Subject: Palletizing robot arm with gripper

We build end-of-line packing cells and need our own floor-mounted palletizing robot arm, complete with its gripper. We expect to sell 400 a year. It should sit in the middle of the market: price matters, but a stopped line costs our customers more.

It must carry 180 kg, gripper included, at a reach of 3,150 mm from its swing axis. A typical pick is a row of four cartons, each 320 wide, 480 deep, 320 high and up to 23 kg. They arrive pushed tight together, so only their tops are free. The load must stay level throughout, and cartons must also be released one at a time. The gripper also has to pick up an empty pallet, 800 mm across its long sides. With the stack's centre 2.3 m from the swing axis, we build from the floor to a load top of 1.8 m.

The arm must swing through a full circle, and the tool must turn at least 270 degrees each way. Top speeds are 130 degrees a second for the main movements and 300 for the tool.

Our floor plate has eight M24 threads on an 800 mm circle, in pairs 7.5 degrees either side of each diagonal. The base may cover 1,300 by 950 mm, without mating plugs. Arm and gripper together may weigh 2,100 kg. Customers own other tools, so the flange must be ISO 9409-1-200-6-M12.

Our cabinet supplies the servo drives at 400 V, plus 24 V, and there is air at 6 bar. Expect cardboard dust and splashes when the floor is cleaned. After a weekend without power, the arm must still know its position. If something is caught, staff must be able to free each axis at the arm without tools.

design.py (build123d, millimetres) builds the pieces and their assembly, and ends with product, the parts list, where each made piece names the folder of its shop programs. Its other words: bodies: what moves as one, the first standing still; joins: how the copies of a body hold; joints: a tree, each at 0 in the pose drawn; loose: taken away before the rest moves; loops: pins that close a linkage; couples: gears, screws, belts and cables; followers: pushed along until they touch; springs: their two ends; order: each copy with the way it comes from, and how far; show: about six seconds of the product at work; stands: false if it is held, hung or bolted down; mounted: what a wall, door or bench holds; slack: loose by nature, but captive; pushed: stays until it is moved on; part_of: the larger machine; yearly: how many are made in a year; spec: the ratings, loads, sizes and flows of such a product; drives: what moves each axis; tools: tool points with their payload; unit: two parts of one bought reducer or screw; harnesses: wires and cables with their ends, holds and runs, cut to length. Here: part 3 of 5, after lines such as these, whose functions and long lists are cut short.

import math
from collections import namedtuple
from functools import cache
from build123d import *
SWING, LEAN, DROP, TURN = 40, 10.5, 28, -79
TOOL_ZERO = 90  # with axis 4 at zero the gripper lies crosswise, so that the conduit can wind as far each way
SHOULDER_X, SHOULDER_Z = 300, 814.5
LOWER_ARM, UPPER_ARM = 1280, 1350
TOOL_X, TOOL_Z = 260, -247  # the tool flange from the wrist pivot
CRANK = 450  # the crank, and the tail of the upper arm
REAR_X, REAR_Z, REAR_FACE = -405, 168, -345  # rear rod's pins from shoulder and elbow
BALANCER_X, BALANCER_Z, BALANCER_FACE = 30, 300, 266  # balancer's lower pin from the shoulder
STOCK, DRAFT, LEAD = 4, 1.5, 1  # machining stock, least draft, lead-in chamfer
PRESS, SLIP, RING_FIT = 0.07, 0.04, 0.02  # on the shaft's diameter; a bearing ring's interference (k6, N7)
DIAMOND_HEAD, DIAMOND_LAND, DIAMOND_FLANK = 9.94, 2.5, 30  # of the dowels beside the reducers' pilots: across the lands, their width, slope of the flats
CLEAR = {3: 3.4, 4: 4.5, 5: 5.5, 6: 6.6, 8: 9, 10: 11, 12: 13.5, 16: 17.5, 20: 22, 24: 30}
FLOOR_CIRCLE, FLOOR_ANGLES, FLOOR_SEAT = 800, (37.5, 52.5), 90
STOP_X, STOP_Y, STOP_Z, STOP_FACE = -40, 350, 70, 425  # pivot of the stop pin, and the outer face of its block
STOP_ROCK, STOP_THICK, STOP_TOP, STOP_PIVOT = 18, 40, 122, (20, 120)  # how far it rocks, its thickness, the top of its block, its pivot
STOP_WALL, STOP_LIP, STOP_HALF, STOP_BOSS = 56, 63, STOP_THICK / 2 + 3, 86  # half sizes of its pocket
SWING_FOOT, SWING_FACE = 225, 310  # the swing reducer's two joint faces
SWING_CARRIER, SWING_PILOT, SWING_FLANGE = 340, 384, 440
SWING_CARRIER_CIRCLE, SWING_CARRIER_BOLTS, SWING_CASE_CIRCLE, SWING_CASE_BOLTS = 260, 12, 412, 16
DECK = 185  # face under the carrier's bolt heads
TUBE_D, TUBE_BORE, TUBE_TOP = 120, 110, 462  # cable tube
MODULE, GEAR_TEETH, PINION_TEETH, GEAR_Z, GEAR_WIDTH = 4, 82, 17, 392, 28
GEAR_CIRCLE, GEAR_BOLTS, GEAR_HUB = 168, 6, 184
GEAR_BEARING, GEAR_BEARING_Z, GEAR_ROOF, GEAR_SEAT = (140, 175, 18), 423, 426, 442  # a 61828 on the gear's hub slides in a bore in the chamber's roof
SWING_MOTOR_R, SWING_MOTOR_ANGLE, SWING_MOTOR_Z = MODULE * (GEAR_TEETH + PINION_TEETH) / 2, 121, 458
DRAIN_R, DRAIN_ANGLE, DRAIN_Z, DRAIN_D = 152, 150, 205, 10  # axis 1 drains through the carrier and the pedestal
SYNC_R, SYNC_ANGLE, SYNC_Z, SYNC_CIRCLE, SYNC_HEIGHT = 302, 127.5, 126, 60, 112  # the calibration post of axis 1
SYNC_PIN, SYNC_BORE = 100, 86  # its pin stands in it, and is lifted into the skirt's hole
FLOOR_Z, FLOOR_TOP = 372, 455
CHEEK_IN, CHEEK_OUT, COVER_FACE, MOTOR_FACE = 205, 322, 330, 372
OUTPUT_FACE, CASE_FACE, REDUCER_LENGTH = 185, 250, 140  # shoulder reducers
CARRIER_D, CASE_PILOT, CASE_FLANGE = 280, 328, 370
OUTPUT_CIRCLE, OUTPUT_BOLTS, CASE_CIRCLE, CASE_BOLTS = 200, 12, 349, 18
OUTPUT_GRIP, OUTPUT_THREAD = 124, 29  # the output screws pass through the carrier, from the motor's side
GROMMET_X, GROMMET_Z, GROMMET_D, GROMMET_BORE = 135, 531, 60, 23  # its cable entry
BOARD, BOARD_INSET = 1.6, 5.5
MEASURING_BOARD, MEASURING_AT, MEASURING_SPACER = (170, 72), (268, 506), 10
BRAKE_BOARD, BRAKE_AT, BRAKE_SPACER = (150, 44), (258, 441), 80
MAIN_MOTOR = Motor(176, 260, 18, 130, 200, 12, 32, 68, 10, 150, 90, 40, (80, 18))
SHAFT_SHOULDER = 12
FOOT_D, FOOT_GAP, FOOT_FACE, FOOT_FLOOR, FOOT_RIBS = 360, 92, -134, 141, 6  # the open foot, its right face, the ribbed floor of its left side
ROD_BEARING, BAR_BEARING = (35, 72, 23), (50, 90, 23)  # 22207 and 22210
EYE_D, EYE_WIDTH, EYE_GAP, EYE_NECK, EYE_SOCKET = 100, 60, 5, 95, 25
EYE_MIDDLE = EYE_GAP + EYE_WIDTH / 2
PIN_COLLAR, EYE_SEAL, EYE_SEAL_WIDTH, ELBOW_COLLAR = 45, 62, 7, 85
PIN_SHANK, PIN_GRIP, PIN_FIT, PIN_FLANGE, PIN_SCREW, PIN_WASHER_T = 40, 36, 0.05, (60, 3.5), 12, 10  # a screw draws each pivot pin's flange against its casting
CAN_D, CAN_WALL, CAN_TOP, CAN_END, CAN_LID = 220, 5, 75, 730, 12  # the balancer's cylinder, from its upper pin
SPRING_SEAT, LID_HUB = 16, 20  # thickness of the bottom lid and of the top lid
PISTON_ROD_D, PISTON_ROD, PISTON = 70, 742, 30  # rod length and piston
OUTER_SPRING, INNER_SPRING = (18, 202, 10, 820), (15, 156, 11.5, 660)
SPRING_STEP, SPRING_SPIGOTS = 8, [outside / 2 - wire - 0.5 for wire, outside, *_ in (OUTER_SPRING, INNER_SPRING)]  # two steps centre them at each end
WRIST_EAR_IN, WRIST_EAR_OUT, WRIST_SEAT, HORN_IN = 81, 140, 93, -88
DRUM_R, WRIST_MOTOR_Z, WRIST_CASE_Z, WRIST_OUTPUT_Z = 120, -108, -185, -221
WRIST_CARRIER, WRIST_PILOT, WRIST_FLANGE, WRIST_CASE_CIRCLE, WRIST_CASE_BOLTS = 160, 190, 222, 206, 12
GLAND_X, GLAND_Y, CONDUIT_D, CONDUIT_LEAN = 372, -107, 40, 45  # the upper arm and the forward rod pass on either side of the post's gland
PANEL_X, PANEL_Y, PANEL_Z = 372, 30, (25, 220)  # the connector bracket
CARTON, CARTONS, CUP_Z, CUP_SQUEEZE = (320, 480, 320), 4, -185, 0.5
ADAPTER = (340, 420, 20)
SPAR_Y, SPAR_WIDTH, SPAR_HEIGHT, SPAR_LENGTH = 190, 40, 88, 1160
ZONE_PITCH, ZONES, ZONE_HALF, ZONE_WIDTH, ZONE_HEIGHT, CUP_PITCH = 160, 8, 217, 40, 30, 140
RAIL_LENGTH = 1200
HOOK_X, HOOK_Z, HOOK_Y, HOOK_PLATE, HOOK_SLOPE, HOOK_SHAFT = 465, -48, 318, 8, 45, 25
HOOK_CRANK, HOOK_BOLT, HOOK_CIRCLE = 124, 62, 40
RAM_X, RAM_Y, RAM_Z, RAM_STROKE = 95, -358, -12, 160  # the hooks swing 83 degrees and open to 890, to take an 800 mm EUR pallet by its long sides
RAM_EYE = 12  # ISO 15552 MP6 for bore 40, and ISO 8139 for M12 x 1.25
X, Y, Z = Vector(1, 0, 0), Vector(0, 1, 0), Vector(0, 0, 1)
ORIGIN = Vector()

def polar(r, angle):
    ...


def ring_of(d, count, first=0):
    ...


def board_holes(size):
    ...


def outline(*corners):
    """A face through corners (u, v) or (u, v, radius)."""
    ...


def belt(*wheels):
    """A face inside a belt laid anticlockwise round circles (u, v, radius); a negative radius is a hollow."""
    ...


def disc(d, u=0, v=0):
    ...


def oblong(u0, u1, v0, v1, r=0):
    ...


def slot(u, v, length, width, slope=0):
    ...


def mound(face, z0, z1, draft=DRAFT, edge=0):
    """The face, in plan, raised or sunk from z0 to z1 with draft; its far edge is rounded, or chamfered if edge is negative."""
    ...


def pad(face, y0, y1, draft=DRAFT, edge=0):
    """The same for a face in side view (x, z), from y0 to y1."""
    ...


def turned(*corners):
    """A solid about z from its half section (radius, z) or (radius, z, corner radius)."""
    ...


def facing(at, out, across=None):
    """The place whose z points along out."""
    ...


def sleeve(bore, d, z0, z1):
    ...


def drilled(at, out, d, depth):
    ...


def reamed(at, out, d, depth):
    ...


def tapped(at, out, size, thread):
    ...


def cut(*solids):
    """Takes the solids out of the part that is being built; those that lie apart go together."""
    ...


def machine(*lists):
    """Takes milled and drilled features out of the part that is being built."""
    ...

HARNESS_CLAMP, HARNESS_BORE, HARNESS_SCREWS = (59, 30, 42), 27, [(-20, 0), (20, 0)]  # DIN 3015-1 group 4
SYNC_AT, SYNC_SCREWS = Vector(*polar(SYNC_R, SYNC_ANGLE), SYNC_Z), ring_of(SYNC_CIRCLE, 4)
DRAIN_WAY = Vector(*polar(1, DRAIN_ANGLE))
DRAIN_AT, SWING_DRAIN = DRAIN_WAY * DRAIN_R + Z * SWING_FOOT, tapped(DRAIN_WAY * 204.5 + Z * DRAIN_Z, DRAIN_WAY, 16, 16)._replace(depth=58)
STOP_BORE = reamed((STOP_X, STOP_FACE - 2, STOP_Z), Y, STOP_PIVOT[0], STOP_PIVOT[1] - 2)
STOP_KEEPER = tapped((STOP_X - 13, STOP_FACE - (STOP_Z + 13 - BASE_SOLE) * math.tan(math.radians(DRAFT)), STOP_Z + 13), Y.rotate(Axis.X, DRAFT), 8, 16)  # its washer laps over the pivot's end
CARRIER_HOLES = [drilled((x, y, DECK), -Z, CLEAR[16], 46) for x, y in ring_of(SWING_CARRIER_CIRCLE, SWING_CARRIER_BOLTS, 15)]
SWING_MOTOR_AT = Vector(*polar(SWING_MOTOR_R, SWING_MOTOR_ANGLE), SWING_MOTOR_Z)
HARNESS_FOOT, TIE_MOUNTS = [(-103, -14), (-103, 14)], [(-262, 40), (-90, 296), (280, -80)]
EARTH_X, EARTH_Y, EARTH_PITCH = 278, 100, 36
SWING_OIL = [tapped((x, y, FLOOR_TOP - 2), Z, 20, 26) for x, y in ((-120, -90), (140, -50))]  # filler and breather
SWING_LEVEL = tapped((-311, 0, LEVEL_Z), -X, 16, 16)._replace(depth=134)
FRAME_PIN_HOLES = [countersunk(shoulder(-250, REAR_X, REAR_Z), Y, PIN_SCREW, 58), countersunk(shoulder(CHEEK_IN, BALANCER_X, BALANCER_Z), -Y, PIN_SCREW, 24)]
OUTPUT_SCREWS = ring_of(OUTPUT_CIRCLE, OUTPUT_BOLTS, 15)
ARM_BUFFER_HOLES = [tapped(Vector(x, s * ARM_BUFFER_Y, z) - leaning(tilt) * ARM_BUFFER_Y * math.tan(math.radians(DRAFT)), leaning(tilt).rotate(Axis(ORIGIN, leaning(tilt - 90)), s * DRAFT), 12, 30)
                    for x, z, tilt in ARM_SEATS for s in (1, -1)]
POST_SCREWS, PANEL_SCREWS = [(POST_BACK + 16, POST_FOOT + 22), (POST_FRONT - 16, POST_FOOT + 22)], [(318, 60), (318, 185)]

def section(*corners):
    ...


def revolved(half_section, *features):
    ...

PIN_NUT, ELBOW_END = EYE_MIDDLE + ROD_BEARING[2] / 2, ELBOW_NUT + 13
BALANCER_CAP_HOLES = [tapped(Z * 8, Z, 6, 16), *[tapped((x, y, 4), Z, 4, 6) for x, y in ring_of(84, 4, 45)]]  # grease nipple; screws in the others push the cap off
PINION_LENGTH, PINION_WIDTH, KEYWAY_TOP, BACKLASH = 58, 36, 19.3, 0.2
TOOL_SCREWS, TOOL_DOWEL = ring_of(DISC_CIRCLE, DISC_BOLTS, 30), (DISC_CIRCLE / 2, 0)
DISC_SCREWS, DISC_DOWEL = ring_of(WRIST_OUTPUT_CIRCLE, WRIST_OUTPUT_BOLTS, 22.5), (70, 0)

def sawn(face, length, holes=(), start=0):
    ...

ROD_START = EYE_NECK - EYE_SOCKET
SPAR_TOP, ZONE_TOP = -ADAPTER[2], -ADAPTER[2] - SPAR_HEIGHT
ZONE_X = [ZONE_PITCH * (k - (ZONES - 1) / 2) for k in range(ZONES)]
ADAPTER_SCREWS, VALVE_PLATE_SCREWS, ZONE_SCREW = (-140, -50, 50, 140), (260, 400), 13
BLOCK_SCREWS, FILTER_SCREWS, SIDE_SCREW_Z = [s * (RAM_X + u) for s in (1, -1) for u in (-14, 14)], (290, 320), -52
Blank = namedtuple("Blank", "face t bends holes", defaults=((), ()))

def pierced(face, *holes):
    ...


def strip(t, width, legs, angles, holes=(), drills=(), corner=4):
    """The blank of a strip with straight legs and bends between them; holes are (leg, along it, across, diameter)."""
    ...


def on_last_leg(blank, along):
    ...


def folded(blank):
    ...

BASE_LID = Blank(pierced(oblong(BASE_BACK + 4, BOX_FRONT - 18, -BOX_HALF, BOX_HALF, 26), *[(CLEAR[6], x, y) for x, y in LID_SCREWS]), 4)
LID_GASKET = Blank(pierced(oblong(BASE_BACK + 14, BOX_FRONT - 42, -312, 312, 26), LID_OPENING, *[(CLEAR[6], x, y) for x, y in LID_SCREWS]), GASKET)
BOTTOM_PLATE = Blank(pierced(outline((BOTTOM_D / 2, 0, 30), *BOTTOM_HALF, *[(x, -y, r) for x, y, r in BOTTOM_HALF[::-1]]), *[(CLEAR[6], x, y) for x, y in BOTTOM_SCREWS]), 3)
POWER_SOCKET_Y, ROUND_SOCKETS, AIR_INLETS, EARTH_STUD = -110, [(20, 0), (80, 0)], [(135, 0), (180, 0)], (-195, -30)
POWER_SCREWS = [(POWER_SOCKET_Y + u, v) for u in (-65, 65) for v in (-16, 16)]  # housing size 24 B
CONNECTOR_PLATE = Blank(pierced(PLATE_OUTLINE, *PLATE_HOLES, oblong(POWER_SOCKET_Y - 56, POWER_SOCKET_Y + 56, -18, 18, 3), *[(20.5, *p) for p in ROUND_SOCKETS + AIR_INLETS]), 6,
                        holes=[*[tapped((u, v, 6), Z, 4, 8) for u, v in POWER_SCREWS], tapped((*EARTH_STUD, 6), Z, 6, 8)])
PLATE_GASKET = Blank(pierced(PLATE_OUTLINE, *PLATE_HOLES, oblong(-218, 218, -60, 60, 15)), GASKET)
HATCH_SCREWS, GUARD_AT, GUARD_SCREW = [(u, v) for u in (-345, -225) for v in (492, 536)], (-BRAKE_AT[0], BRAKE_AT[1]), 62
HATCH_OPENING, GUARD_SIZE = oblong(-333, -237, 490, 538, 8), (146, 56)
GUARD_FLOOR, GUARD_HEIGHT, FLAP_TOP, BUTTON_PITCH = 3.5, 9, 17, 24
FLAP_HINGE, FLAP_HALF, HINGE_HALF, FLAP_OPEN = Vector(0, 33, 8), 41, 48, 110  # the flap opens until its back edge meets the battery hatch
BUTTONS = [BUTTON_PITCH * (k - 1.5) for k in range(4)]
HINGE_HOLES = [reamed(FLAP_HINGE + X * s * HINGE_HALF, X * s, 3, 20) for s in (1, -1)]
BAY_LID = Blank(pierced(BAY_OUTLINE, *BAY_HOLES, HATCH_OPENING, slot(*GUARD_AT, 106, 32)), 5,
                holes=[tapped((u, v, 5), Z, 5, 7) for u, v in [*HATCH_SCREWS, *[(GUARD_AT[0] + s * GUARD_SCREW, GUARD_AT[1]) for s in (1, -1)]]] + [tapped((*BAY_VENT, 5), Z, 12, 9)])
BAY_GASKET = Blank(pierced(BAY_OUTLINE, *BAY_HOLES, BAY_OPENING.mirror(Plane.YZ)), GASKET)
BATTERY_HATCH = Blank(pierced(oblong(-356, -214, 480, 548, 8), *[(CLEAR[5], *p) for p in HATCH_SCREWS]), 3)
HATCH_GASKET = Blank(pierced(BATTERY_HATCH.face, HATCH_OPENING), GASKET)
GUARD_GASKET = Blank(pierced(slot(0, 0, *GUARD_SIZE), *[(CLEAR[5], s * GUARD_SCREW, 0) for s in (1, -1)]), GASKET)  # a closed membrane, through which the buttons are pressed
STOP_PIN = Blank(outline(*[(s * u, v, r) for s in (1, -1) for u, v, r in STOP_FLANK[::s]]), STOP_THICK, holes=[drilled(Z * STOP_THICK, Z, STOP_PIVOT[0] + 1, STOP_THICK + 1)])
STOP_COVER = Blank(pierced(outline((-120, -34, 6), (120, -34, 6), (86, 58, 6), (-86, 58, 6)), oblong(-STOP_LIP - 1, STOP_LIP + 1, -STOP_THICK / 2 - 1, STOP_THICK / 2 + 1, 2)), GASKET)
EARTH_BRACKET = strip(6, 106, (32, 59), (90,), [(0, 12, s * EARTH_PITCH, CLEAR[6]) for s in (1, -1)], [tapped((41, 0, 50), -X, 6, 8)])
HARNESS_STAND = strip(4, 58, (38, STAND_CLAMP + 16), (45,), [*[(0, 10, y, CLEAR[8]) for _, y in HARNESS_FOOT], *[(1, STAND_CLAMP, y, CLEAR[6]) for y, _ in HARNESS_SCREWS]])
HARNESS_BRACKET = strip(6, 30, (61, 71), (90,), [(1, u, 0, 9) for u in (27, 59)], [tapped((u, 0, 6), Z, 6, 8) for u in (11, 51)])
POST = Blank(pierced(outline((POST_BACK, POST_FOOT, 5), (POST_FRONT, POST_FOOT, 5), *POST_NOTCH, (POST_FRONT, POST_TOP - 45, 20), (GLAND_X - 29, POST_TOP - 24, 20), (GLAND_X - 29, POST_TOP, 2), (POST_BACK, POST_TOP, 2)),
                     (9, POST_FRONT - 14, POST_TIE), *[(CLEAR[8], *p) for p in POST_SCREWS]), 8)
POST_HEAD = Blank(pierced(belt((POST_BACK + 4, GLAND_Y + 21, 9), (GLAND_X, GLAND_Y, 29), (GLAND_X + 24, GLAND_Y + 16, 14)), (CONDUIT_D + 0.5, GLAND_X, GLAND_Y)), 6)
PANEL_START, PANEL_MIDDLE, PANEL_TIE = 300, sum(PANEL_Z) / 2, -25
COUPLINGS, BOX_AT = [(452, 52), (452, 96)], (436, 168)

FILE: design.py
PANEL = strip(4, PANEL_Z[1] - PANEL_Z[0], (PANEL_X - PANEL_START - 10, PANEL_Y - HORN_IN - 16, 112), (90, -90),
              [*[(0, x - PANEL_START, PANEL_MIDDLE - z, CLEAR[8]) for x, z in PANEL_SCREWS], *[(2, x - PANEL_X - 6, PANEL_MIDDLE - z, 20.5) for x, z in [*COUPLINGS, BOX_AT]],
               (1, PANEL_TIE - HORN_IN - 10, PANEL_MIDDLE - PANEL_Z[1] + 10, 8)])
CLAMP_REACH, CLAMP_SIZE, CLAMP_SCREWS = 40, 70, [(u, v) for u in (-27, 27) for v in (-27, 27)]
CONDUIT_STRIP = strip(6, CLAMP_SIZE, (47, 57, CLAMP_REACH + CLAMP_SIZE / 2), (90, -90), [(0, 10, 0, CLEAR[8]), (0, 30, 0, CLEAR[8]), (2, CLAMP_REACH, 0, 55)])
CONDUIT_BRACKET = CONDUIT_STRIP._replace(holes=[tapped((on_last_leg(CONDUIT_STRIP, CLAMP_REACH) * Pos(u, v, CONDUIT_STRIP.t)).position, Z, 5, 8) for u, v in CLAMP_SCREWS])
RAIL_TOP, RAIL_LIP = -100, 14
SIDE_RAIL = strip(3, RAIL_LENGTH, (RAIL_LIP, 52, 22), (-90, -55), [(1, RAIL_TOP - 7.5 - ZONE_TOP + ZONE_HEIGHT / 2, x, CLEAR[10]) for x in ZONE_X], corner=3)
ADAPTER_MOUNT = (120, -125)
ADAPTER_PLATE = Blank(oblong(-ADAPTER[0] / 2, ADAPTER[0] / 2, -ADAPTER[1] / 2, ADAPTER[1] / 2, 15) - disc(130), ADAPTER[2],
                      holes=[*[drilled((x, y, ADAPTER[2]), Z, CLEAR[12], 21) for x, y in TOOL_SCREWS], reamed((*TOOL_DOWEL, ADAPTER[2]), Z, 12, 21),
                             *[drilled((x, s * SPAR_Y, ADAPTER[2]), Z, CLEAR[10], 21) for x in ADAPTER_SCREWS for s in (1, -1)], tapped((*ADAPTER_MOUNT, ADAPTER[2]), Z, 6, 10)])
VALVE_X, VALVE_Y, VALVE_SCREWS = 330, 75, [(u, v) for u in (-104, 104) for v in (-35, 35)]
VALVE_PLATE = Blank(pierced(oblong(VALVE_X - 115, VALVE_X + 115, -SPAR_Y - 20, SPAR_Y + 20, 8), oblong(VALVE_X - 98, VALVE_X + 98, -160, 5, 15), *[(CLEAR[6], x, s * SPAR_Y) for x in VALVE_PLATE_SCREWS for s in (1, -1)]), 6,
                    holes=[tapped((VALVE_X + u, VALVE_Y + v, 6), Z, 6, 8) for u, v in VALVE_SCREWS])
PAD_SCREWS = [(-232, -82), (-176, -82)]
HOOK_LEVER = Blank(pierced(outline((84, 44, 5), (44, 84, 5), (-102, -62, 20), (-237, -62, 4), (-237, -16, 4), (-277, -16, 4), (-277, -102, 8), (-62, -102, 20)), (HOOK_SHAFT + 0.5,),
                           (CLEAR[8], *polar(HOOK_BOLT, HOOK_SLOPE))), HOOK_PLATE,
                   holes=[*[drilled((x, y, HOOK_PLATE), Z, CLEAR[5], 9) for x, y in ring_of(HOOK_CIRCLE + 5, 4)], *[tapped((x, y, HOOK_PLATE), Z, 5, 10) for x, y in PAD_SCREWS],
                          reamed((*polar(HOOK_BOLT - 20, HOOK_SLOPE), HOOK_PLATE), Z, 8, 9)])
HOOK_PAD = Blank(pierced(oblong(-247, -161, -98, -66, 3), *[(CLEAR[5], *p) for p in PAD_SCREWS]), 4)
DRIVE_ARM = Blank(oblong(30.5, HOOK_CRANK + 26, -26, 26, 5), HOOK_PLATE,
                  holes=[tapped((HOOK_CRANK, 0, HOOK_PLATE), Z, 8, 11), tapped((HOOK_BOLT, 0, HOOK_PLATE), Z, 8, 11), reamed((HOOK_BOLT - 20, 0, HOOK_PLATE), Z, 8, 9)])
CYLINDER_LUG = Blank(pierced(belt((0, 0, 16), (-22, -40, 6), (-22, -54, 6), (22, -54, 6), (22, -40, 6)), *[(CLEAR[8], u, SIDE_SCREW_Z - RAM_Z) for u in (-14, 14)]), HOOK_PLATE, holes=[tapped((0, 0, HOOK_PLATE), Z, 8, 11)])


def make_base_lid():
    return folded(BASE_LID)


def make_lid_gasket():
    return folded(LID_GASKET)


def make_bottom_plate():
    return folded(BOTTOM_PLATE)


def make_connector_plate():
    return folded(CONNECTOR_PLATE)


def make_plate_gasket():
    return folded(PLATE_GASKET)


def make_bay_lid():
    return folded(BAY_LID)


def make_bay_gasket():
    return folded(BAY_GASKET)


def make_battery_hatch():
    return folded(BATTERY_HATCH)


def make_hatch_gasket():
    return folded(HATCH_GASKET)


def make_guard_gasket():
    return folded(GUARD_GASKET)


def make_stop_pin():
    return folded(STOP_PIN)


def make_stop_cover():
    return folded(STOP_COVER)


def make_earth_bracket():
    return folded(EARTH_BRACKET)


def make_harness_stand():
    return folded(HARNESS_STAND)


def make_harness_bracket():
    return folded(HARNESS_BRACKET)


def make_post():
    return folded(POST)


def make_post_head():
    return folded(POST_HEAD)


def make_connector_bracket():
    return folded(PANEL)


def make_conduit_bracket():
    return folded(CONDUIT_BRACKET)


def make_side_rail():
    return folded(SIDE_RAIL)


def make_adapter_plate():
    return folded(ADAPTER_PLATE)


def make_valve_plate():
    return folded(VALVE_PLATE)


def make_hook_lever():
    return folded(HOOK_LEVER)


def make_hook_pad():
    return folded(HOOK_PAD)

def make_drive_arm():
    return folded(DRIVE_ARM)


def make_cylinder_lug():
    return folded(CYLINDER_LUG)


def make_button_guard():
    """A frame with a finger hole over each brake button."""
    with BuildPart() as part:
        add(mound(slot(0, 0, *GUARD_SIZE), 0, GUARD_HEIGHT, 0))
        for start in (FLAP_HALF, -HINGE_HALF):
            add([block(start, start + HINGE_HALF - FLAP_HALF, 24, FLAP_HINGE.Y + 4.5, 0, FLAP_HINGE.Z), peg(9, FLAP_HINGE + X * start, X, HINGE_HALF - FLAP_HALF)])
        with BuildSketch():
            with Locations(*[(u, 0) for u in BUTTONS]):
                SlotOverall(34, 21, rotation=90)
        extrude(amount=GUARD_HEIGHT, mode=Mode.SUBTRACT)
        with Locations(*[(s * GUARD_SCREW, 0, GUARD_HEIGHT) for s in (1, -1)]):
            CounterBoreHole(CLEAR[5] / 2, 5, GUARD_HEIGHT - GUARD_FLOOR)
        machine(HINGE_HOLES)
    return part.part


def make_guard_flap():
    """A finger lifts it by its lip; it is tight on its pins, and stays open or shut."""
    half = FLAP_HALF - 0.3
    with BuildPart() as part:
        add(mound(slot(0, 0, *GUARD_SIZE), GUARD_HEIGHT, FLAP_TOP, 4, 4))
        add([block(-half, half, 20, FLAP_HINGE.Y + 2, GUARD_HEIGHT + 0.3, FLAP_TOP), peg(8, FLAP_HINGE - X * half, X, 2 * half)])
        add(mound(oblong(-HINGE_HALF, HINGE_HALF, -33, -21, 3), FLAP_TOP - 3, FLAP_TOP + 2, 0, 1.5))
        cut(mound(slot(0, 0, GUARD_SIZE[0] - 6, GUARD_SIZE[1] - 6), GUARD_HEIGHT, FLAP_TOP - 3, 4, 2))
        machine(HINGE_HOLES)
    return part.part


# ---------------------------------------------------------------- boards
BRAKE_PLUG = (44, 12)  # pin 1 of its Micro-Fit header
CELL_HOLDER = (-62, 19)  # plus pin of the backup cell's holder, under the hatch


def bare_board(size, pegs=()):
    with BuildPart() as part:
        with BuildSketch():
            Rectangle(*size)
            with Locations(*board_holes(size)):
                Circle(4.3 / 2, mode=Mode.SUBTRACT)
            for spot in pegs:
                add(disc(3, *spot), mode=Mode.SUBTRACT)
        extrude(amount=BOARD)
    return part.part


def make_measuring_board():
    return bare_board(MEASURING_BOARD, [(CELL_HOLDER[0] + u, CELL_HOLDER[1]) for u in (10.4, 27.4)])


def make_brake_board():
    return bare_board(BRAKE_BOARD, [(BRAKE_PLUG[0] + u, BRAKE_PLUG[1] + 4.32) for u in (2.14, 12.86)])


# ---------------------------------------------------------------- bought parts
HEADS = {4: (7, 3), 5: (8.5, 4), 6: (10, 5), 8: (13, 6), 10: (16, 8), 12: (18, 10), 16: (24, 14), 20: (30, 17)}  # ISO 4762: head, key


def hexagon(across, z0, z1):
    return mound(outline(*ring_of(across / math.cos(math.pi / 6), 6)), z0, z1, 0)


def block(x0, x1, y0, y1, z0, z1, r=0):
    return mound(oblong(x0, x1, y0, y1, r), z0, z1, 0)


def peg(d, at, out, length):
    return Solid.make_cylinder(d / 2, length, Plane(Vector(at), z_dir=out))


def unit(solids, less=(), holes=()):
    with BuildPart() as part:
        add(solids)
        cut(*less)
        if holes:
            machine(holes)
    return part.part


@cache
def cap_screw(size, length):
    head, key = HEADS[size]
    return unit(revolved(section((0, -length), (size / 2, -length, 0.6), (size / 2, 0), (head / 2, 0), (head / 2, size, size / 10), (0, size))), [hexagon(key, 0.45 * size, size + 1)])


def button_screw(length):
    """ISO 7380, M8."""
    return unit(turned((0, -length), (3.4, -length), (4, 0.6 - length), (4, 0), (7, 0), (7, 0.7), (5.6, 3.2, 3), (2.9, 4.4), (0, 4.4)), [hexagon(5, 1.8, 5)])


def countersunk_screw(size, length):
    """ISO 10642."""
    return unit(revolved(section((0, -length), (size / 2, -length, size / 10), (size / 2, -0.62 * size), (1.12 * size, 0), (0, 0))), [hexagon({8: 5, 12: 8}[size], -0.36 * size, 1)])


def set_screw():
    """ISO 4026, M12 x 12."""
    return unit(revolved(section((0, -12), (6, -12, 0.6), (6, 0), (0, 0))), [hexagon(6, -4.7, 1)])


def hex_nut():
    """ISO 4032, M6."""
    return unit(hexagon(10, 0, 5.2), [peg(6, -Z, Z, 8)])


def floor_bolt():
    return unit([hexagon(36, 0, 15) & turned((0, 0), (22, 0), (22, 12.5), (17.5, 15), (0, 15)), peg(24, ORIGIN, -Z, FLOOR_SEAT + 4)])


PULL_THREAD = [tapped(ORIGIN, Z, 10, 18)]


def stop_pivot():
    d, length = STOP_PIVOT
    return revolved(section((0, -length), (d / 2 - 0.6, -length), (d / 2 - 0.01, 3 - length), (d / 2 - 0.01, 0, LEAD), (0, 0)), PULL_THREAD)


def dowel(d, length):
    return revolved(section((0, 0), (d / 2, 0, d / 10), (d / 2, length, d / 10), (0, length)))


def diamond_dowel(d, length):
    """The shank is pressed into a reducer's carrier, with x along the radius. The head bears on two lands only, so it clocks the joint and leaves the centring to the pilot"""
    shank, r, neck, slope = (d + RING_FIT) / 2, DIAMOND_HEAD / 2, length / 2 - 0.5, math.tan(math.radians(DIAMOND_FLANK))
    half = DIAMOND_LAND / 2 + slope * math.sqrt(r ** 2 - (DIAMOND_LAND / 2) ** 2)
    flats = disc(2 * d) - outline((half, 0), (0, half / slope), (-half, 0), (0, -half / slope))
    return unit(revolved(section((0, 0), (shank, 0, LEAD), (shank, neck), (r, neck), (r, length, LEAD), (0, length))), [mound(flats, neck, length + 1, 0)])


def bearing(sizes, taper=False):
    """Inner ring with its rollers, and outer ring. A taper bearing's cup bears on z = 0."""
    (bore, d, width), middle, rise = sizes, (sizes[0] + sizes[1]) / 4, (sizes[1] - sizes[0]) / 10
    track = [(middle - rise / 2, 0), (middle + rise * 1.5, width)] if taper else [(middle + rise / 2, 0), (middle + rise * 1.5, width / 2), (middle + rise / 2, width)]
    return (revolved(section((bore / 2, width, 0.6), (bore / 2, 0, 0.6), *[(r - 0.02, z) for r, z in track])),
            revolved(section((d / 2, width, 0.6), (d / 2, 0, 0.6), *[(r + 0.02, z) for r, z in track])))


def lip_seal(bore, d, width):
    a, b = bore / 2, d / 2
    return revolved([(a + 1, 0), (b, 0), (b, width), (b - 2, width), (b - 2, 2), (a + 3, 2), (a + 2.5, width - 1), (a, width - 1), (a, width - 3)])


def lock_nut(bore, d, width):
    return unit(revolved(section((bore / 2, 0), (d / 2, 0, 3), (d / 2, width, 0.5), (bore / 2, width))), [block(d / 2 - 2.5, d, -3, 3, -1, width + 1).moved(Rot(0, 0, a)) for a in range(0, 360, 90)])


def circlip(groove, width, thickness):
    return unit(sleeve(groove - 2 * width, groove, 0, thickness), [block(0, groove, -7, 7, -1, 5)])


def end_cap(d, width):
    return revolved(section((d / 2 - 2, 0), (d / 2, 0, 0.6), (d / 2, width, 1.5), (0, width), (0, width - 2), (d / 2 - 2, width - 2)))


def o_ring(bore, cord):
    return Solid.make_torus((bore + cord) / 2, cord / 2)


def motor_stations(m):
    """Along a motor: start and end of the stator, the rear shield, the brake, the resolver, the lid"""
    return [round(m.length * f) for f in (0.15, 0.58, 0.64, 0.73, 0.87, 0.95)]


def motor_sockets(m):
    """Mouths of the power socket (M23) and the signal socket (M12), under the motor's outer end."""
    return [Vector(x, -m.square / 2 - 14, m.length - 40) for x in (17, -17)]


def motor_outline(m, inset=0):
    a, b = m.square / 2 - inset, m.square * 0.31 - inset / 2
    corners = [Vector(a, v).rotate(Axis.Z, turn) for turn in range(0, 360, 90) for v in (-b, b)]
    return pierced(outline(*[(p.X, p.Y, 6) for p in corners]), *[(m.screw * 2.2, x, y) for x, y in ring_of(m.circle, 4, 45)])


def motor_case(m):
    first, _, shield, brake, _, lid = motor_stations(m)
    half, seat, r = m.square / 2, m.bearing[0] / 2, m.stator / 2
    room = turned((0, -9), (m.journal / 2 + 0.5, -9), (m.journal / 2 + 0.5, 4), (seat, 4), (seat, 4 + m.bearing[1]), (r, 4 + m.bearing[1]), (r, shield), (seat, shield), (seat, shield + m.bearing[1]),
                  (seat - 5, shield + m.bearing[1]), (seat - 5, brake), (r - 4, brake), (r - 4, lid + 1), (0, lid + 1))
    sockets = list(zip((23, 12), motor_sockets(m)))
    return unit([block(-half, half, -half, half, 0, m.flange, 12), mound(motor_outline(m), m.flange, lid, 0), revolved(section((0, -5), (m.pilot / 2 - SLIP / 2, -5, LEAD), (m.pilot / 2 - SLIP / 2, 0), (0, 0))),
                 block(-38, 38, -half - 5, -half + 2, m.length - 62, m.length - 18), *[peg(d, at, Y, 10) for d, at in sockets]],
                [room, sleeve(m.pilot + 7, m.pilot + 15, -1, 2.3)], [drilled((x, y, m.flange), Z, CLEAR[m.screw], m.flange + 1) for x, y in ring_of(m.circle, 4, 45)])


def motor_lid(m):
    lid, heads = motor_stations(m)[-1], ring_of(m.square * 0.96, 4, 24)
    return unit([mound(motor_outline(m, 1), lid, m.length, 0), *[peg(8, (x, y, m.length), Z, 3) for x, y in heads]], [hexagon(4, m.length, m.length + 4).moved(Pos(x, y)) for x, y in heads])


def motor_stator(m):
    first, last = motor_stations(m)[:2]
    a, b = m.rotor / 2 + 0.7, m.stator / 2
    return turned((a, first), (a + 4, first), (a + 4, first - 7, 3), (b - 5, first - 7, 3), (b - 5, first), (b, first), (b, last), (b - 5, last), (b - 5, last + 7, 3), (a + 4, last + 7, 3), (a + 4, last), (a, last))


def motor_shaft_hole(m):
    return [tapped(Z * -m.reach, -Z, m.key, 2.4 * m.key)]


def motor_rotor(m):
    first, last, shield, _, resolver, lid = motor_stations(m)
    r, front = m.journal / 2 - 0.02, 4.1 + m.bearing[1]
    shaft = revolved(section((0, -m.reach), (m.shaft / 2 - 0.01, -m.reach, LEAD), (m.shaft / 2 - 0.01, -SHAFT_SHOULDER), (r, -SHAFT_SHOULDER), (r, front), (r + 4, front), (r + 4, first), (m.rotor / 2, first),
                             (m.rotor / 2, last), (r + 4, last), (r + 4, shield - 0.1), (r, shield - 0.1), (r, resolver - 1), (8, resolver - 1), (8, lid - 2), (0, lid - 2)))
    return unit([shaft, block(0, m.shaft / 2 + 0.3 * m.key, -m.key / 2 + 0.01, m.key / 2 - 0.01, 3 - m.reach, -SHAFT_SHOULDER - 4)], holes=motor_shaft_hole(m))


def motor_brake(m):
    brake, resolver = motor_stations(m)[3:5]
    return unit(sleeve(m.journal + 1, m.stator - 16, brake, resolver), [sleeve(m.stator - 34, m.stator, resolver - 9, resolver - 5)])


def motor_resolver(m):
    resolver, lid = motor_stations(m)[4:]
    return sleeve(17, 52, resolver, lid - 1)


def motor_bearing(m):
    return sleeve(m.journal, m.bearing[0], 0, m.bearing[1])


def input_gear(m):
    r, end = m.shaft * 0.75, -m.reach - 34
    return unit(revolved(section((m.shaft / 2, -SHAFT_SHOULDER, 0.5), (r, -SHAFT_SHOULDER), (r, -m.reach - 8, 2), (m.shaft * 0.45, -m.reach - 8), (m.shaft * 0.45, end, LEAD), (CLEAR[m.key] / 2, end),
                                 (CLEAR[m.key] / 2, -m.reach - 1), (m.shaft / 2, -m.reach - 1))), [block(0, m.shaft / 2 + 0.33 * m.key, -m.key / 2, m.key / 2, -m.reach, 0)])


PILOT_CORD, PILOT_GROOVE = 4, 3  # O-ring on a reducer's pilot and the depth of its groove
RING_AT = {SWING_PILOT: 98, CASE_PILOT: 54, WRIST_PILOT: 44}  # from the output face


def reducer_case(carrier, pilot, flange, faces, length, holes):
    """The pin ring with the outer races, from the output face at z = 0; faces: the two sides of its flange."""
    a, b = carrier / 2 + 0.1, (pilot - SLIP) / 2
    ring = revolved(section((a, 8), (b, 8, LEAD), (b, faces[0]), (flange / 2, faces[0], LEAD), (flange / 2, faces[1], LEAD), (b, faces[1]), (b, length - 10, LEAD), (a, length - 10),
                            (a, length - 24), (a + 8, length - 32), (a + 8, 30), (a, 22)), holes)
    return unit(ring, [sleeve(pilot - 2 * PILOT_GROOVE, pilot + 1, RING_AT[pilot] - 2.7, RING_AT[pilot] + 2.7)])


def reducer_carrier(carrier, length, bore, holes):
    """The output carrier with its cranks, discs and main bearings; bore: the half section of its middle, from the input side."""
    a = (carrier - SLIP) / 2
    return revolved(section((a, 0, LEAD), (a, 22), (a + 8, 30), (a + 8, length - 32), (a, length - 24), (a, length, LEAD), *bore), holes)


SHOULDER_FLANGE = (CASE_FACE - OUTPUT_FACE, CASE_FACE - OUTPUT_FACE + 30)
SHOULDER_CARRIER_HOLES = [*[drilled((x, y, 0), -Z, CLEAR[16], OUTPUT_GRIP) for x, y in OUTPUT_SCREWS], reamed((OUTPUT_CIRCLE / 2, 0, 0), -Z, 10, 16)]
SWING_LENGTH, SWING_HEAD = 125, 30
SWING_CARRIER_HOLES = [*[tapped((h.at.X, h.at.Y, 0), -Z, 16, 36) for h in CARRIER_HOLES], reamed((SWING_CARRIER_CIRCLE / 2, 0, 0), -Z, 10, 16), drilled(DRAIN_WAY * DRAIN_R, -Z, DRAIN_D, SWING_LENGTH)]
SWING_INPUT_TOP = GEAR_Z + 4 - SWING_FOOT
SWING_INPUT_HOLES = [tapped((x, y, SWING_INPUT_TOP), Z, 8, 17) for x, y in ring_of(GEAR_CIRCLE, GEAR_BOLTS)]
WRIST_FLANGE_FACES = (WRIST_CASE_Z - WRIST_OUTPUT_Z - 20, WRIST_CASE_Z - WRIST_OUTPUT_Z)
WRIST_CARRIER_HOLES = [*[tapped((x, y, 0), -Z, 10, 20) for x, y in DISC_SCREWS], reamed((*DISC_DOWEL, 0), -Z, 10, 16), tapped(ORIGIN, -Z, 20, 20)]


def shoulder_case():
    return reducer_case(CARRIER_D, CASE_PILOT, CASE_FLANGE, SHOULDER_FLANGE, REDUCER_LENGTH, [drilled((x, y, SHOULDER_FLANGE[1]), Z, CLEAR[12], 31) for x, y in ring_of(CASE_CIRCLE, CASE_BOLTS)])


def shoulder_carrier():
    return unit(reducer_carrier(CARRIER_D, REDUCER_LENGTH, [(25, REDUCER_LENGTH), (25, 109), (15.5, 109), (15.5, 70), (0, 70), (0, 0)], SHOULDER_CARRIER_HOLES),
                [peg(26, (x, y, OUTPUT_GRIP), Z, 20) for x, y in OUTPUT_SCREWS])


def swing_case():
    spots, top = ring_of(SWING_CASE_CIRCLE, SWING_CASE_BOLTS), SWING_FACE - SWING_FOOT
    return unit(reducer_case(SWING_CARRIER, SWING_PILOT, SWING_FLANGE, (12, top), SWING_LENGTH, [drilled((x, y, top), Z, CLEAR[12], top) for x, y in spots]), [peg(20, (x, y, 0), Z, SWING_HEAD) for x, y in spots])


def swing_carrier():
    return reducer_carrier(SWING_CARRIER, SWING_LENGTH, [(GEAR_HUB / 2 + 0.05, SWING_LENGTH), (GEAR_HUB / 2 + 0.05, 100.1), (GEAR_HUB / 2 + 10.1, 100.1), (GEAR_HUB / 2 + 10.1, 74.9), (TUBE_D / 2, 74.9, LEAD), (TUBE_D / 2, 0)], SWING_CARRIER_HOLES)


def swing_input():
    return revolved(section((63, 75), (GEAR_HUB / 2 + 10, 75), (GEAR_HUB / 2 + 10, 100), ((GEAR_HUB - SLIP) / 2, 100), ((GEAR_HUB - SLIP) / 2, SWING_INPUT_TOP, LEAD), (63, SWING_INPUT_TOP)), SWING_INPUT_HOLES)


def wrist_case():
    return reducer_case(WRIST_CARRIER, WRIST_PILOT, WRIST_FLANGE, WRIST_FLANGE_FACES, 84, [drilled((x, y, WRIST_FLANGE_FACES[1]), Z, CLEAR[8], 21) for x, y in ring_of(WRIST_CASE_CIRCLE, WRIST_CASE_BOLTS)])


def wrist_carrier():
    return reducer_carrier(WRIST_CARRIER, 84, [(15, 84), (15, 61), (9.5, 61), (9.5, 26), (0, 26), (0, 0)], WRIST_CARRIER_HOLES)


def oil_plug():
    return unit(revolved(section((0, -16), (10, -16, LEAD), (10, 0), (14, 0), (14, 5, LEAD), (0, 5))), [hexagon(10, -3, 6)])


def gearbox_breather():
    return unit([revolved(section((0, -16), (10, -16, LEAD), (10, 14), (14, 14), (14, 22, 2), (0, 22))), hexagon(27, 0, 7)], [peg(8, Z * -17, Z, 30), peg(4, (-11, 0, 10.5), X, 22)])


def drain_coupling():
    tether = o_ring(58, 4).moved(facing((0, -34, 46), X))
    return unit([revolved(section((0, -16), (10, -16, LEAD), (10, 0), (14, 0), (14, 46), (16, 46), (16, 80, 3), (0, 80))), hexagon(30, 0, 14), tether])


def buffer(d, height):
    return revolved(section((0, -18), (6, -18), (6, 0), (d / 2, 0), (d / 2, height, 3), (0, height)))


def taper_plug():
    return unit(revolved(section((0, -12), (8, -12, LEAD), (8, 0, 0.5), (0, 0))), [hexagon(8, -6, 1)])


def grease_nipple():
    return unit([turned((0, -5), (3, -5), (3, 1), (2, 4), (2, 6), (3.2, 7.5), (2, 10), (0, 10)), hexagon(7, 0, 3)])


def breather():
    return unit([peg(8, ORIGIN, -Z, 7), hexagon(12, 0, 4), peg(10, ORIGIN, Z, 8)])


def bay_vent():
    return unit(revolved(section((0, -6), (6, -6, LEAD), (6, 0), (12, 0), (12, 7, 1.5), (0, 7))), [hexagon(5, 3, 8)])


def spacer(length):
    return unit([hexagon(7, 0, length), peg(4, ORIGIN, -Z, 8)], holes=[tapped(Z * length, Z, 4, 7)._replace(depth=7.5)])


def tie_mount():
    return unit([block(-8, 8, -8, 8, 0, 9, 2), peg(6, ORIGIN, -Z, 8)], [block(-4, 4, -9, 9, 3, 6)])


def harness_clamp():
    length, width, height = HARNESS_CLAMP
    return unit(block(-length / 2, length / 2, -width / 2, width / 2, 0, height, 6), [peg(HARNESS_BORE, (0, -width, height / 2), Y, 2 * width)], [drilled((u, v, height), Z, CLEAR[6], height + 1) for u, v in HARNESS_SCREWS])


def power_socket():
    return unit([block(-70, 70, -21.5, 21.5, 0, 4, 4), block(-59, 59, -21, 21, 4, 28, 4), block(-54, 54, -17, 17, -14, 0, 2)], [block(-55, 55, -17, 17, 10, 29, 2)],
                [drilled((u - POWER_SOCKET_Y, v, 4), Z, CLEAR[4], 5) for u, v in POWER_SCREWS])


def bulkhead(bore, outer, inner):
    return unit([hexagon(27, 0, 7), peg(22, ORIGIN, Z, outer), peg(20, ORIGIN, -Z, inner)], [peg(bore, Z * -50, Z, 100) if bore else peg(18, Z * (outer - 12), Z, 20)])


def panel_nut(size, across):
    return unit(hexagon(across, 0, 6), [peg(size, -Z, Z, 9)])


def connection_box():
    return unit([mound(oblong(-38, 38, -44, 44, 8), 0, 46, 2, 5), block(-42, 42, -12, 12, 3, 22, 3), peg(20, ORIGIN, -Z, 30), peg(20, (-22, -40, 24), -Y, 10), block(30, 82, -18, 18, 0, 3, 5)],
                [peg(9, (69, 0, -1), Z, 5)])


BALL_D, BALL_Z, CLAMP_HEIGHT = 60, 13, 19  # the conduit's ball-joint clamp


def ball(d):
    return Solid.make_sphere(d / 2).moved(Pos(0, 0, BALL_Z))


def conduit_clamp():
    half = CLAMP_SIZE / 2
    return unit(block(-half, half, -half, half, 0, CLAMP_HEIGHT, 4), [ball(BALL_D + 0.4)], [drilled((u, v, CLAMP_HEIGHT), Z, CLEAR[5], CLAMP_HEIGHT + 1) for u, v in CLAMP_SCREWS])


def conduit_ball():
    return unit(ball(BALL_D) & sleeve(CONDUIT_D, 2 * BALL_D, BALL_Z - 10, BALL_Z + 10))


ELBOW_R = 32  # of the conduit's elbow
ELBOW_MOUTH = Pos(ELBOW_R, 0, 4) * Rot(0, CONDUIT_LEAN, 0) * Pos(-ELBOW_R, 0, 0)


def conduit_elbow():
    bend = Solid.revolve((disc(48) - disc(30)).face().moved(Pos(0, 0, 4)), CONDUIT_LEAN, Axis((ELBOW_R, 0, 4), Y))
    return unit([revolved(section((15, -14), (CONDUIT_D / 2, -14, LEAD), (CONDUIT_D / 2, 0), (26, 0), (26, 4, LEAD), (15, 4))), bend, sleeve(CONDUIT_D, 48, 0, 18).moved(ELBOW_MOUTH)])


def bay_grommet():
    return revolved(section((GROMMET_BORE / 2, -20, 2), (GROMMET_D / 2 + 1.5, -20, 3), (GROMMET_D / 2 + 1.5, 0), (35, 0), (35, 3, LEAD), (GROMMET_BORE / 2, 3, 2)))


CUP_HEIGHT, CUP_FOLDED = ZONE_TOP - ZONE_HEIGHT - CUP_Z, 19  # with its rigid fitting, and the folded rubber alone


def suction_cup():
    """As it holds a carton: the vacuum has folded the bellows shut, and the carton still hangs 6 under the side rails. Let go, the cup is 18 longer."""
    stem, lip = CUP_FOLDED - CUP_HEIGHT, -CUP_HEIGHT
    bellows = turned((2.5, stem), (20, stem), (39, stem - 4, 3), (39, stem - 11, 3), (22, stem - 11.5), (22, stem - 12), (37.5, stem - 13, 2), (37.5, lip), (33, lip), (30, lip + 2), (2.5, lip + 2))
    return unit([bellows, peg(10, ORIGIN, Z, 8), hexagon(22, 0, -8), peg(18, ORIGIN, -Z, -stem)], [peg(5, Z * 9, -Z, CUP_HEIGHT + 10)])


def elbow_fitting():
    return unit([peg(10, ORIGIN, -Z, 8), hexagon(14, 0, 6), peg(13, ORIGIN, Z, 26), peg(14, (-7, 0, 18), X, 30)], [peg(6, Z * -9, Z, 27), peg(6, (-3, 0, 18), X, 30)])


VALVE_PORTS, VALVE_HEIGHT = [(-77 + 22 * k, -28) for k in range(ZONES)], 78
RAM_PORTS = [(u, 28) for u in (-77, -55, -33, -11)]


def valve_block():
    return unit([block(-112, 112, -45, 45, 0, 8, 4), block(-94, 94, -52, 52, 8, 34, 3), *[block(u - 10, u + 10, -48, 48, 34, VALVE_HEIGHT - 8, 2) for u, _ in VALVE_PORTS],
                 *[peg(14, (u, v, VALVE_HEIGHT - 8), Z, 8) for u, v in VALVE_PORTS + RAM_PORTS], peg(20, (94, 0, 21), X, 10), peg(22, (-94, 0, 21), -X, 10), peg(12, (60, 52, 21), Y, 8), peg(12, (55, 28, VALVE_HEIGHT - 8), Z, 8)],
                holes=[drilled((u, v, 8), Z, CLEAR[6], 9) for u, v in VALVE_SCREWS])


def filter_regulator():
    """On its bracket, whose face lies on y = 0."""
    return unit([block(-25, 25, -4, 0, -12, 100), block(-25, 25, -54, -3, 70, 115, 5), turned((0, 16), (19, 16, 10), (21, 70), (15, 70), (15, 128), (19, 128), (18, 160, 4), (0, 160)).moved(Pos(0, -29)),
                 peg(20, (-35, -29, 92), X, 70)], holes=[drilled((u, -4, 0), -Y, CLEAR[6], 5) for u in (-15, 15)])


def carton_sensor():
    return unit([block(-17, 17, -14, 14, 0, 30, 3), peg(12, (0, 14, 18), Y, 8), peg(10, ORIGIN, -Z, 8)])


RAM_PIN = (HOOK_X + polar(HOOK_CRANK, HOOK_SLOPE)[0], HOOK_Z + polar(HOOK_CRANK, HOOK_SLOPE)[1])
RAM_LENGTH = math.dist((RAM_X, RAM_Z), RAM_PIN)
RAM_BACK, RAM_PISTON, RAM_CAP = 39, 17, 14  # the piston's inner stop, from the pivot; lengths of piston and end caps
RAM_FRONT = RAM_BACK + RAM_STROKE + RAM_PISTON
RAM_NIPPLES = (RAM_BACK - RAM_CAP / 2, RAM_FRONT + RAM_CAP / 2)


def ram_barrel():
    """ISO 21287, bore 40, along z from its pivot, which lies along y."""
    return unit([pad(belt((0, 0, 15), (8, 22, 8), (-8, 22, 8)), -8, 8, 0), block(-27, 27, -27, 27, RAM_BACK - RAM_CAP, RAM_BACK, 6), block(-25, 25, -25, 25, RAM_BACK, RAM_FRONT, 9),
                 block(-27, 27, -27, 27, RAM_FRONT, RAM_FRONT + RAM_CAP, 6), *[peg(13, (27, 0, z), X, 14) for z in RAM_NIPPLES]],
                [peg(RAM_EYE, Y * -10, Y, 20), peg(40, Z * RAM_BACK, Z, RAM_STROKE + RAM_PISTON), peg(16.1, Z * RAM_FRONT, Z, 60)])


def ram_rod():
    start = RAM_BACK + RAM_STROKE
    return unit([peg(39.9, Z * start, Z, RAM_PISTON), peg(16, Z * start, Z, RAM_LENGTH - start - 12), hexagon(19, RAM_LENGTH - 56, RAM_LENGTH - 28), pad(disc(32, 0, RAM_LENGTH), -8, 8, 0)],
                [peg(RAM_EYE, (0, -10, RAM_LENGTH), Y, 20)])


def carton():
    w, d, h = CARTON
    tape = block(-25, 25, -d / 2 - 0.3, d / 2 + 0.3, -h, 0)
    return unit([block(1.5 - w / 2, w / 2 - 1.5, -d / 2, d / 2, -h, 0, 4), tape], [block(6 - w / 2, w / 2 - 6, 4 - d / 2, d / 2 - 4, 4 - h, -4)])


BASE = Rot(0, 0, -90)
FRAME = BASE * Rot(0, 0, SWING)
SHOULDER = FRAME * Pos(SHOULDER_X, 0, SHOULDER_Z)
LOWER = SHOULDER * Rot(0, LEAN, 0)
LEVER = SHOULDER * Rot(0, DROP, 0)
BAR = LEVER * Pos(-CRANK, 0, 0) * Rot(0, LEAN - DROP, 0)
ELBOW = LOWER * Pos(0, 0, LOWER_ARM) * Rot(0, -LEAN, 0)
UPPER = ELBOW * Rot(0, DROP, 0)
WRIST = UPPER * Pos(UPPER_ARM, 0, 0) * Rot(0, -DROP, 0)
TOOL = WRIST * Pos(TOOL_X, 0, TOOL_Z) * Rot(0, 0, TOOL_ZERO + TURN)


def point(place, *at):
    return (place * Pos(Vector(*at))).position


def way(place, *along):
    return point(place, *along) - place.position


CAN_PIN, ROD_PIN = point(ELBOW, 0, BALANCER_FACE + EYE_MIDDLE, 0), point(SHOULDER, BALANCER_X, BALANCER_FACE + EYE_MIDDLE, BALANCER_Z)
LEFT = way(FRAME, Y)
CAN = facing(CAN_PIN, (ROD_PIN - CAN_PIN).normalized(), LEFT)
ROD_END = (ROD_PIN - CAN_PIN).length - CAN_TOP
SPRING_FROM, SPRING_TO = ROD_END - PISTON_ROD + 6, CAN_END - SPRING_SEAT


def make_outer_spring():
    return sawn(disc(OUTER_SPRING[1]) - disc(OUTER_SPRING[1] - 2 * OUTER_SPRING[0]), SPRING_TO - SPRING_FROM)


def make_inner_spring():
    return sawn(disc(INNER_SPRING[1]) - disc(INNER_SPRING[1] - 2 * INNER_SPRING[0]), SPRING_TO - SPRING_FROM - 2 * SPRING_STEP)


# ---------------------------------------------------------------- assembly: each copy's place, body, join and step
PLACES, BODIES, JOINS, ORDER = {}, {"base": []}, [], []


def copy(piece, body, place, to=None, join="press"):
    PLACES.setdefault(piece, []).append(place)
    name = f"{piece}-{len(PLACES[piece])}"
    BODIES.setdefault(body, []).append(name)
    if to:
        JOINS.append([name, to, join])
    return name


def put(steps, names, direction=None, travel=0):
    steps.append({"put": names, "from": direction * math.copysign(1, travel), "travel": abs(travel)} if travel else {"put": names})
    return names


def fit(steps, piece, body, place, travel=0, to=None, join="press"):
    """One copy, which comes in along its own z."""
    return put(steps, [copy(piece, body, place, to, join)], way(place, Z), travel)[0]


def bench(steps, name):
    steps.append({"group": name, "steps": []})
    return steps[-1]["steps"]


def screws(steps, size, length, body, face, spots=((0, 0),), approach=None, kind="Screw"):
    """Every screw, stud and lock nut goes in with thread locker, which also seals it; the reducers' screws are class 12.9."""
    names = [copy(f"{kind} M{size}x{length}", body, face * Pos(u, v)) for u, v in spots]
    if approach:
        steps.append({"put": names, "path": [way(face, Z * approach[0]), approach[1]]})
    else:
        put(steps, names, way(face, Z), length + 2)
    return names


def earth_screw(steps, body, face):
    fit(steps, "Earth lock washer", body, face, 5)
    return screws(steps, 6, 8, body, face * Pos(0, 0, 0.7))[0]


def fit_bearing(steps, name, inner_body, outer_body, place, travel, housing=None):
    return put(steps, [copy(f"{name} inner ring", inner_body, place), copy(f"{name} outer ring", outer_body, place, housing)], way(place, Z), travel)[0]


def pilot_ring(steps, piece, body, output, pilot, travel):
    fit(steps, piece, body, output * Pos(0, 0, RING_AT[pilot]), travel)


def motor_parts(name, m, body, rotor_body, place, angle=0):
    return [*[copy(f"{name} {part}", body, place) for part in ("case", "stator", "brake", "resolver", "lid")], *[copy(f"{name} bearing", body, place * Pos(0, 0, z)) for z in (4, motor_stations(m)[2])],
            copy(f"{name} rotor", rotor_body, place * Rot(0, 0, angle))]


def pivot_pin(steps, body, face, casting, place, hole, length):
    pin = fit(steps, "Pivot pin", body, face, 40, casting)
    screws(steps, PIN_SCREW, length, body, place * facing(hole.at, hole.out), kind="Countersunk")
    return pin


def fill_eye(steps, eye, body, pin_body, face):
    """Seal, bearing and circlip of an eye. The balancer's eyes have grease nipples, so their seals' lips point outward and let the old grease out."""
    seat = face * Pos(0, 0, EYE_GAP + 1)
    if eye.startswith("Balancer"):
        fit(steps, "Eye seal", body, seat * facing(Z * EYE_SEAL_WIDTH, -Z), 12, eye)
    else:
        fit(steps, "Eye seal", body, seat, -12, eye)
    ring = fit_bearing(steps, "Eye bearing", pin_body, body, face * Pos(0, 0, PIN_NUT - ROD_BEARING[2]), 45)
    fit(steps, "Eye circlip", body, face * Pos(0, 0, PIN_NUT + 0.05), 22)
    return ring


def close_eye(eye, ring, pin, body, pin_body, face):
    JOINS.append([ring, pin, "press"])
    fit(ORDER, "Lock nut KM7", pin_body, face * Pos(0, 0, PIN_NUT), 22)
    rim = face * Pos(0, 0, EYE_GAP + EYE_WIDTH)
    if eye.startswith("Balancer"):
        fit(ORDER, "Balancer cap", body, rim, 10, eye)
        fit(ORDER, "Grease nipple", body, rim * Pos(BALANCER_CAP_HOLES[0].at), 8)
    else:
        fit(ORDER, "Eye cap", body, rim * Pos(0, 0, -6), 10, eye)


def pin_faces(a, b, ways=(-1, -1)):
    """The faces of two pins, each with its x toward the other; ways: 1 if the pin points left."""
    toward = (b - a - LEFT * (b - a).dot(LEFT)).normalized()
    return facing(a, LEFT * ways[0], toward), facing(b, LEFT * ways[1], -toward)


def levelling_rod(piece, body, faces, pin_bodies):
    steps = bench(ORDER, body)
    tube = fit(steps, piece, body, faces[0] * facing((ROD_START, 0, EYE_MIDDLE), X))
    eyes = [put(steps, [copy("Rod eye", body, face * Pos(0, 0, EYE_MIDDLE), tube, "weld")], way(face, X), -30)[0] for face in faces]  # MIG fillet, in a jig
    return eyes, [fill_eye(steps, eye, body, pin_body, face) for eye, pin_body, face in zip(eyes, pin_bodies, faces)]


# base and axis 1
base = fit(ORDER, "Base", "base", BASE)
fit(ORDER, "Stop cover", "base", BASE * Pos(STOP_X, STOP_Y, STOP_TOP), 10, base, "glue")
put(ORDER, [copy("Stop pin", "stop pin", BASE * facing((STOP_X, STOP_Y + STOP_THICK / 2, STOP_Z), -Y))], Z, 120)
put(ORDER, [copy("Friction washer", "base", BASE * facing((STOP_X, STOP_Y + s * (STOP_HALF - 3.5), STOP_Z), Y * s)) for s in (1, -1)], Z, -90)
fit(ORDER, "Stop pivot", "base", BASE * facing(STOP_BORE.at, Y), STOP_PIVOT[1] + 5)  # a greased push fit
KEEPER = BASE * facing(STOP_KEEPER.at, STOP_KEEPER.out)
fit(ORDER, "Eye washer", "base", KEEPER, 10)
screws(ORDER, 8, 16, "base", KEEPER * Pos(0, 0, 2))
fit(ORDER, "Drain O-ring", "base", BASE * Pos(DRAIN_AT - Z * 1.15), 10)
fit(ORDER, "Drain plug", "base", BASE * facing(SWING_DRAIN.at, SWING_DRAIN.out), 15)
sync_post = fit(ORDER, "Calibration post", "base", BASE * Pos(SYNC_AT), 10)
screws(ORDER, 6, 30, "base", BASE * Pos(SYNC_AT + Z * 20), SYNC_SCREWS)

fit(ORDER, "Dowel 8x100", "base", BASE * Pos(SYNC_AT + Z * (SYNC_HEIGHT - SYNC_BORE - 0.45)), 95, sync_post, "rests")  # h8, a sliding fit
turntable = bench(ORDER, "turntable")
frame = fit(turntable, "Frame", "frame", FRAME)
REAR_FACES = pin_faces(point(SHOULDER, REAR_X, REAR_FACE, REAR_Z), point(ELBOW, REAR_X, REAR_FACE, REAR_Z))
BALANCER_FACES = pin_faces(CAN_PIN - LEFT * EYE_MIDDLE, ROD_PIN - LEFT * EYE_MIDDLE, (1, 1))
frame_pin = pivot_pin(turntable, "frame", REAR_FACES[0], frame, FRAME, FRAME_PIN_HOLES[0], 80)
lug_pin = pivot_pin(turntable, "frame", BALANCER_FACES[1], frame, FRAME, FRAME_PIN_HOLES[1], 50)
steps = bench(turntable, "swing drive")
GEAR = FRAME * Rot(0, 0, SWING_MOTOR_ANGLE)
put(steps, [copy(f"Swing reducer {part}", body, place * Pos(0, 0, SWING_FOOT)) for part, body, place in (("carrier", "base", BASE), ("case", "frame", FRAME), ("input", "centre gear", GEAR))])
fit(steps, "Dowel 10x30", "base", BASE * facing((SWING_CARRIER_CIRCLE / 2, 0, SWING_FOOT + 15), -Z), 20, "Swing reducer carrier-1")
pilot_ring(steps, "Swing O-ring", "frame", FRAME * Pos(0, 0, SWING_FOOT), SWING_PILOT, 80)
centre_gear = fit(steps, "Centre gear", "centre gear", GEAR * Pos(0, 0, GEAR_Z), 10)
screws(steps, 8, 40, "centre gear", GEAR * Pos(0, 0, GEAR_Z + GEAR_WIDTH), ring_of(GEAR_CIRCLE, GEAR_BOLTS), kind="Countersunk")
JOINS.append([fit_bearing(steps, "Gear bearing", "centre gear", "frame", GEAR * Pos(0, 0, GEAR_BEARING_Z), 25), centre_gear, "press"])
fit(steps, "Cable tube", "base", BASE * Pos(0, 0, SWING_FOOT), 200, "Swing reducer carrier-1")  # with retaining compound, which also keeps the oil in
put(turntable, ["@swing drive"], Z, -210)
screws(turntable, 12, 75, "frame", FRAME * facing(Z * (SWING_FOOT + SWING_HEAD), -Z), ring_of(SWING_CASE_CIRCLE, SWING_CASE_BOLTS))
fit(turntable, "Tube seal", "frame", FRAME * facing(Z * SWING_MOTOR_Z, -Z), -25, frame)
put(ORDER, ["@turntable"], Z, 60)
screws(ORDER, 16, 70, "base", BASE * facing(Z * DECK, -Z), ring_of(SWING_CARRIER_CIRCLE, SWING_CARRIER_BOLTS, 15))
MOTORS = {1: FRAME * Pos(SWING_MOTOR_AT) * Rot(0, 0, -90), 2: SHOULDER * facing(Y * MOTOR_FACE, Y, -X), 3: SHOULDER * facing(Y * -MOTOR_FACE, -Y), 4: WRIST * Pos(TOOL_X, 0, WRIST_MOTOR_Z) * Rot(0, 0, 180)}
steps = bench(ORDER, "motor 1")
put(steps, motor_parts("Main motor", MAIN_MOTOR, "frame", "rotor 1", MOTORS[1], SWING_MOTOR_ANGLE + 90))
fit(steps, "Motor O-ring", "frame", MOTORS[1] * Pos(0, 0, 1.15), -80)
PINION_AT = GEAR * Pos(SWING_MOTOR_R, 0, SWING_MOTOR_Z - SHAFT_SHOULDER - PINION_LENGTH)
fit(steps, "Pinion", "rotor 1", PINION_AT, -60)
fit(steps, "Shaft washer", "rotor 1", PINION_AT * facing(ORIGIN, -Z), 10)
screws(steps, 10, 25, "rotor 1", PINION_AT * facing(Z * -6, -Z))
put(ORDER, ["@motor 1"], Z, 100)
screws(ORDER, 12, 35, "frame", MOTORS[1] * Pos(0, 0, MAIN_MOTOR.flange), ring_of(MAIN_MOTOR.circle, 4, 45))
for piece, port in zip(("Oil plug", "Gearbox breather", "Drain plug"), [*SWING_OIL, SWING_LEVEL]):
    fit(ORDER, piece, "frame", FRAME * facing(port.at, port.out), 20)
STAND = FRAME * Pos(HARNESS_FOOT[0][0] - 10, 0, SWING_MOTOR_Z)
fit(ORDER, "Harness stand", "frame", STAND, 20)
screws(ORDER, 8, 16, "frame", FRAME * Pos(0, 0, SWING_MOTOR_Z + HARNESS_STAND.t), HARNESS_FOOT)
EARTH = FRAME * Pos(EARTH_X, EARTH_Y - 36, FLOOR_TOP) * Rot(0, 0, 90)
fit(ORDER, "Earth bracket", "frame", EARTH, 20)
screws(ORDER, 6, 12, "frame", EARTH * Pos(12, 0, EARTH_BRACKET.t), [(0, s * EARTH_PITCH) for s in (1, -1)])
frame_earth = earth_screw(ORDER, "frame", EARTH * facing(EARTH_BRACKET.holes[0].at, -X))
MOUNTS = [FRAME * Pos(x, y, FLOOR_TOP) * Rot(0, 0, angle) for (x, y), angle in zip(TIE_MOUNTS, (100, 20, -55))]
put(ORDER, [copy("Tie mount", "frame", place) for place in MOUNTS], Z, 12)

# shoulder: axis 2 on the left, axis 3 on the right
steps = bench(ORDER, "lower arm and crank")
lower_arm = fit(steps, "Lower arm", "lower arm", LOWER)
for hole in ARM_BUFFER_HOLES:
    fit(steps, "Arm buffer", "lower arm", LOWER * facing(hole.at, hole.out), 20)
hub = bench(steps, "crank")
crank = fit(hub, "Crank", "crank", LEVER)
JOINS.append([fit_bearing(hub, "Crank bearing", "crank", "lower arm", LOWER * facing(Y * FOOT_FACE, Y), 35), crank, "press"])
put(steps, ["@crank"], LEFT, -40)
put(ORDER, ["@lower arm and crank"], way(LOWER, Z), 600)
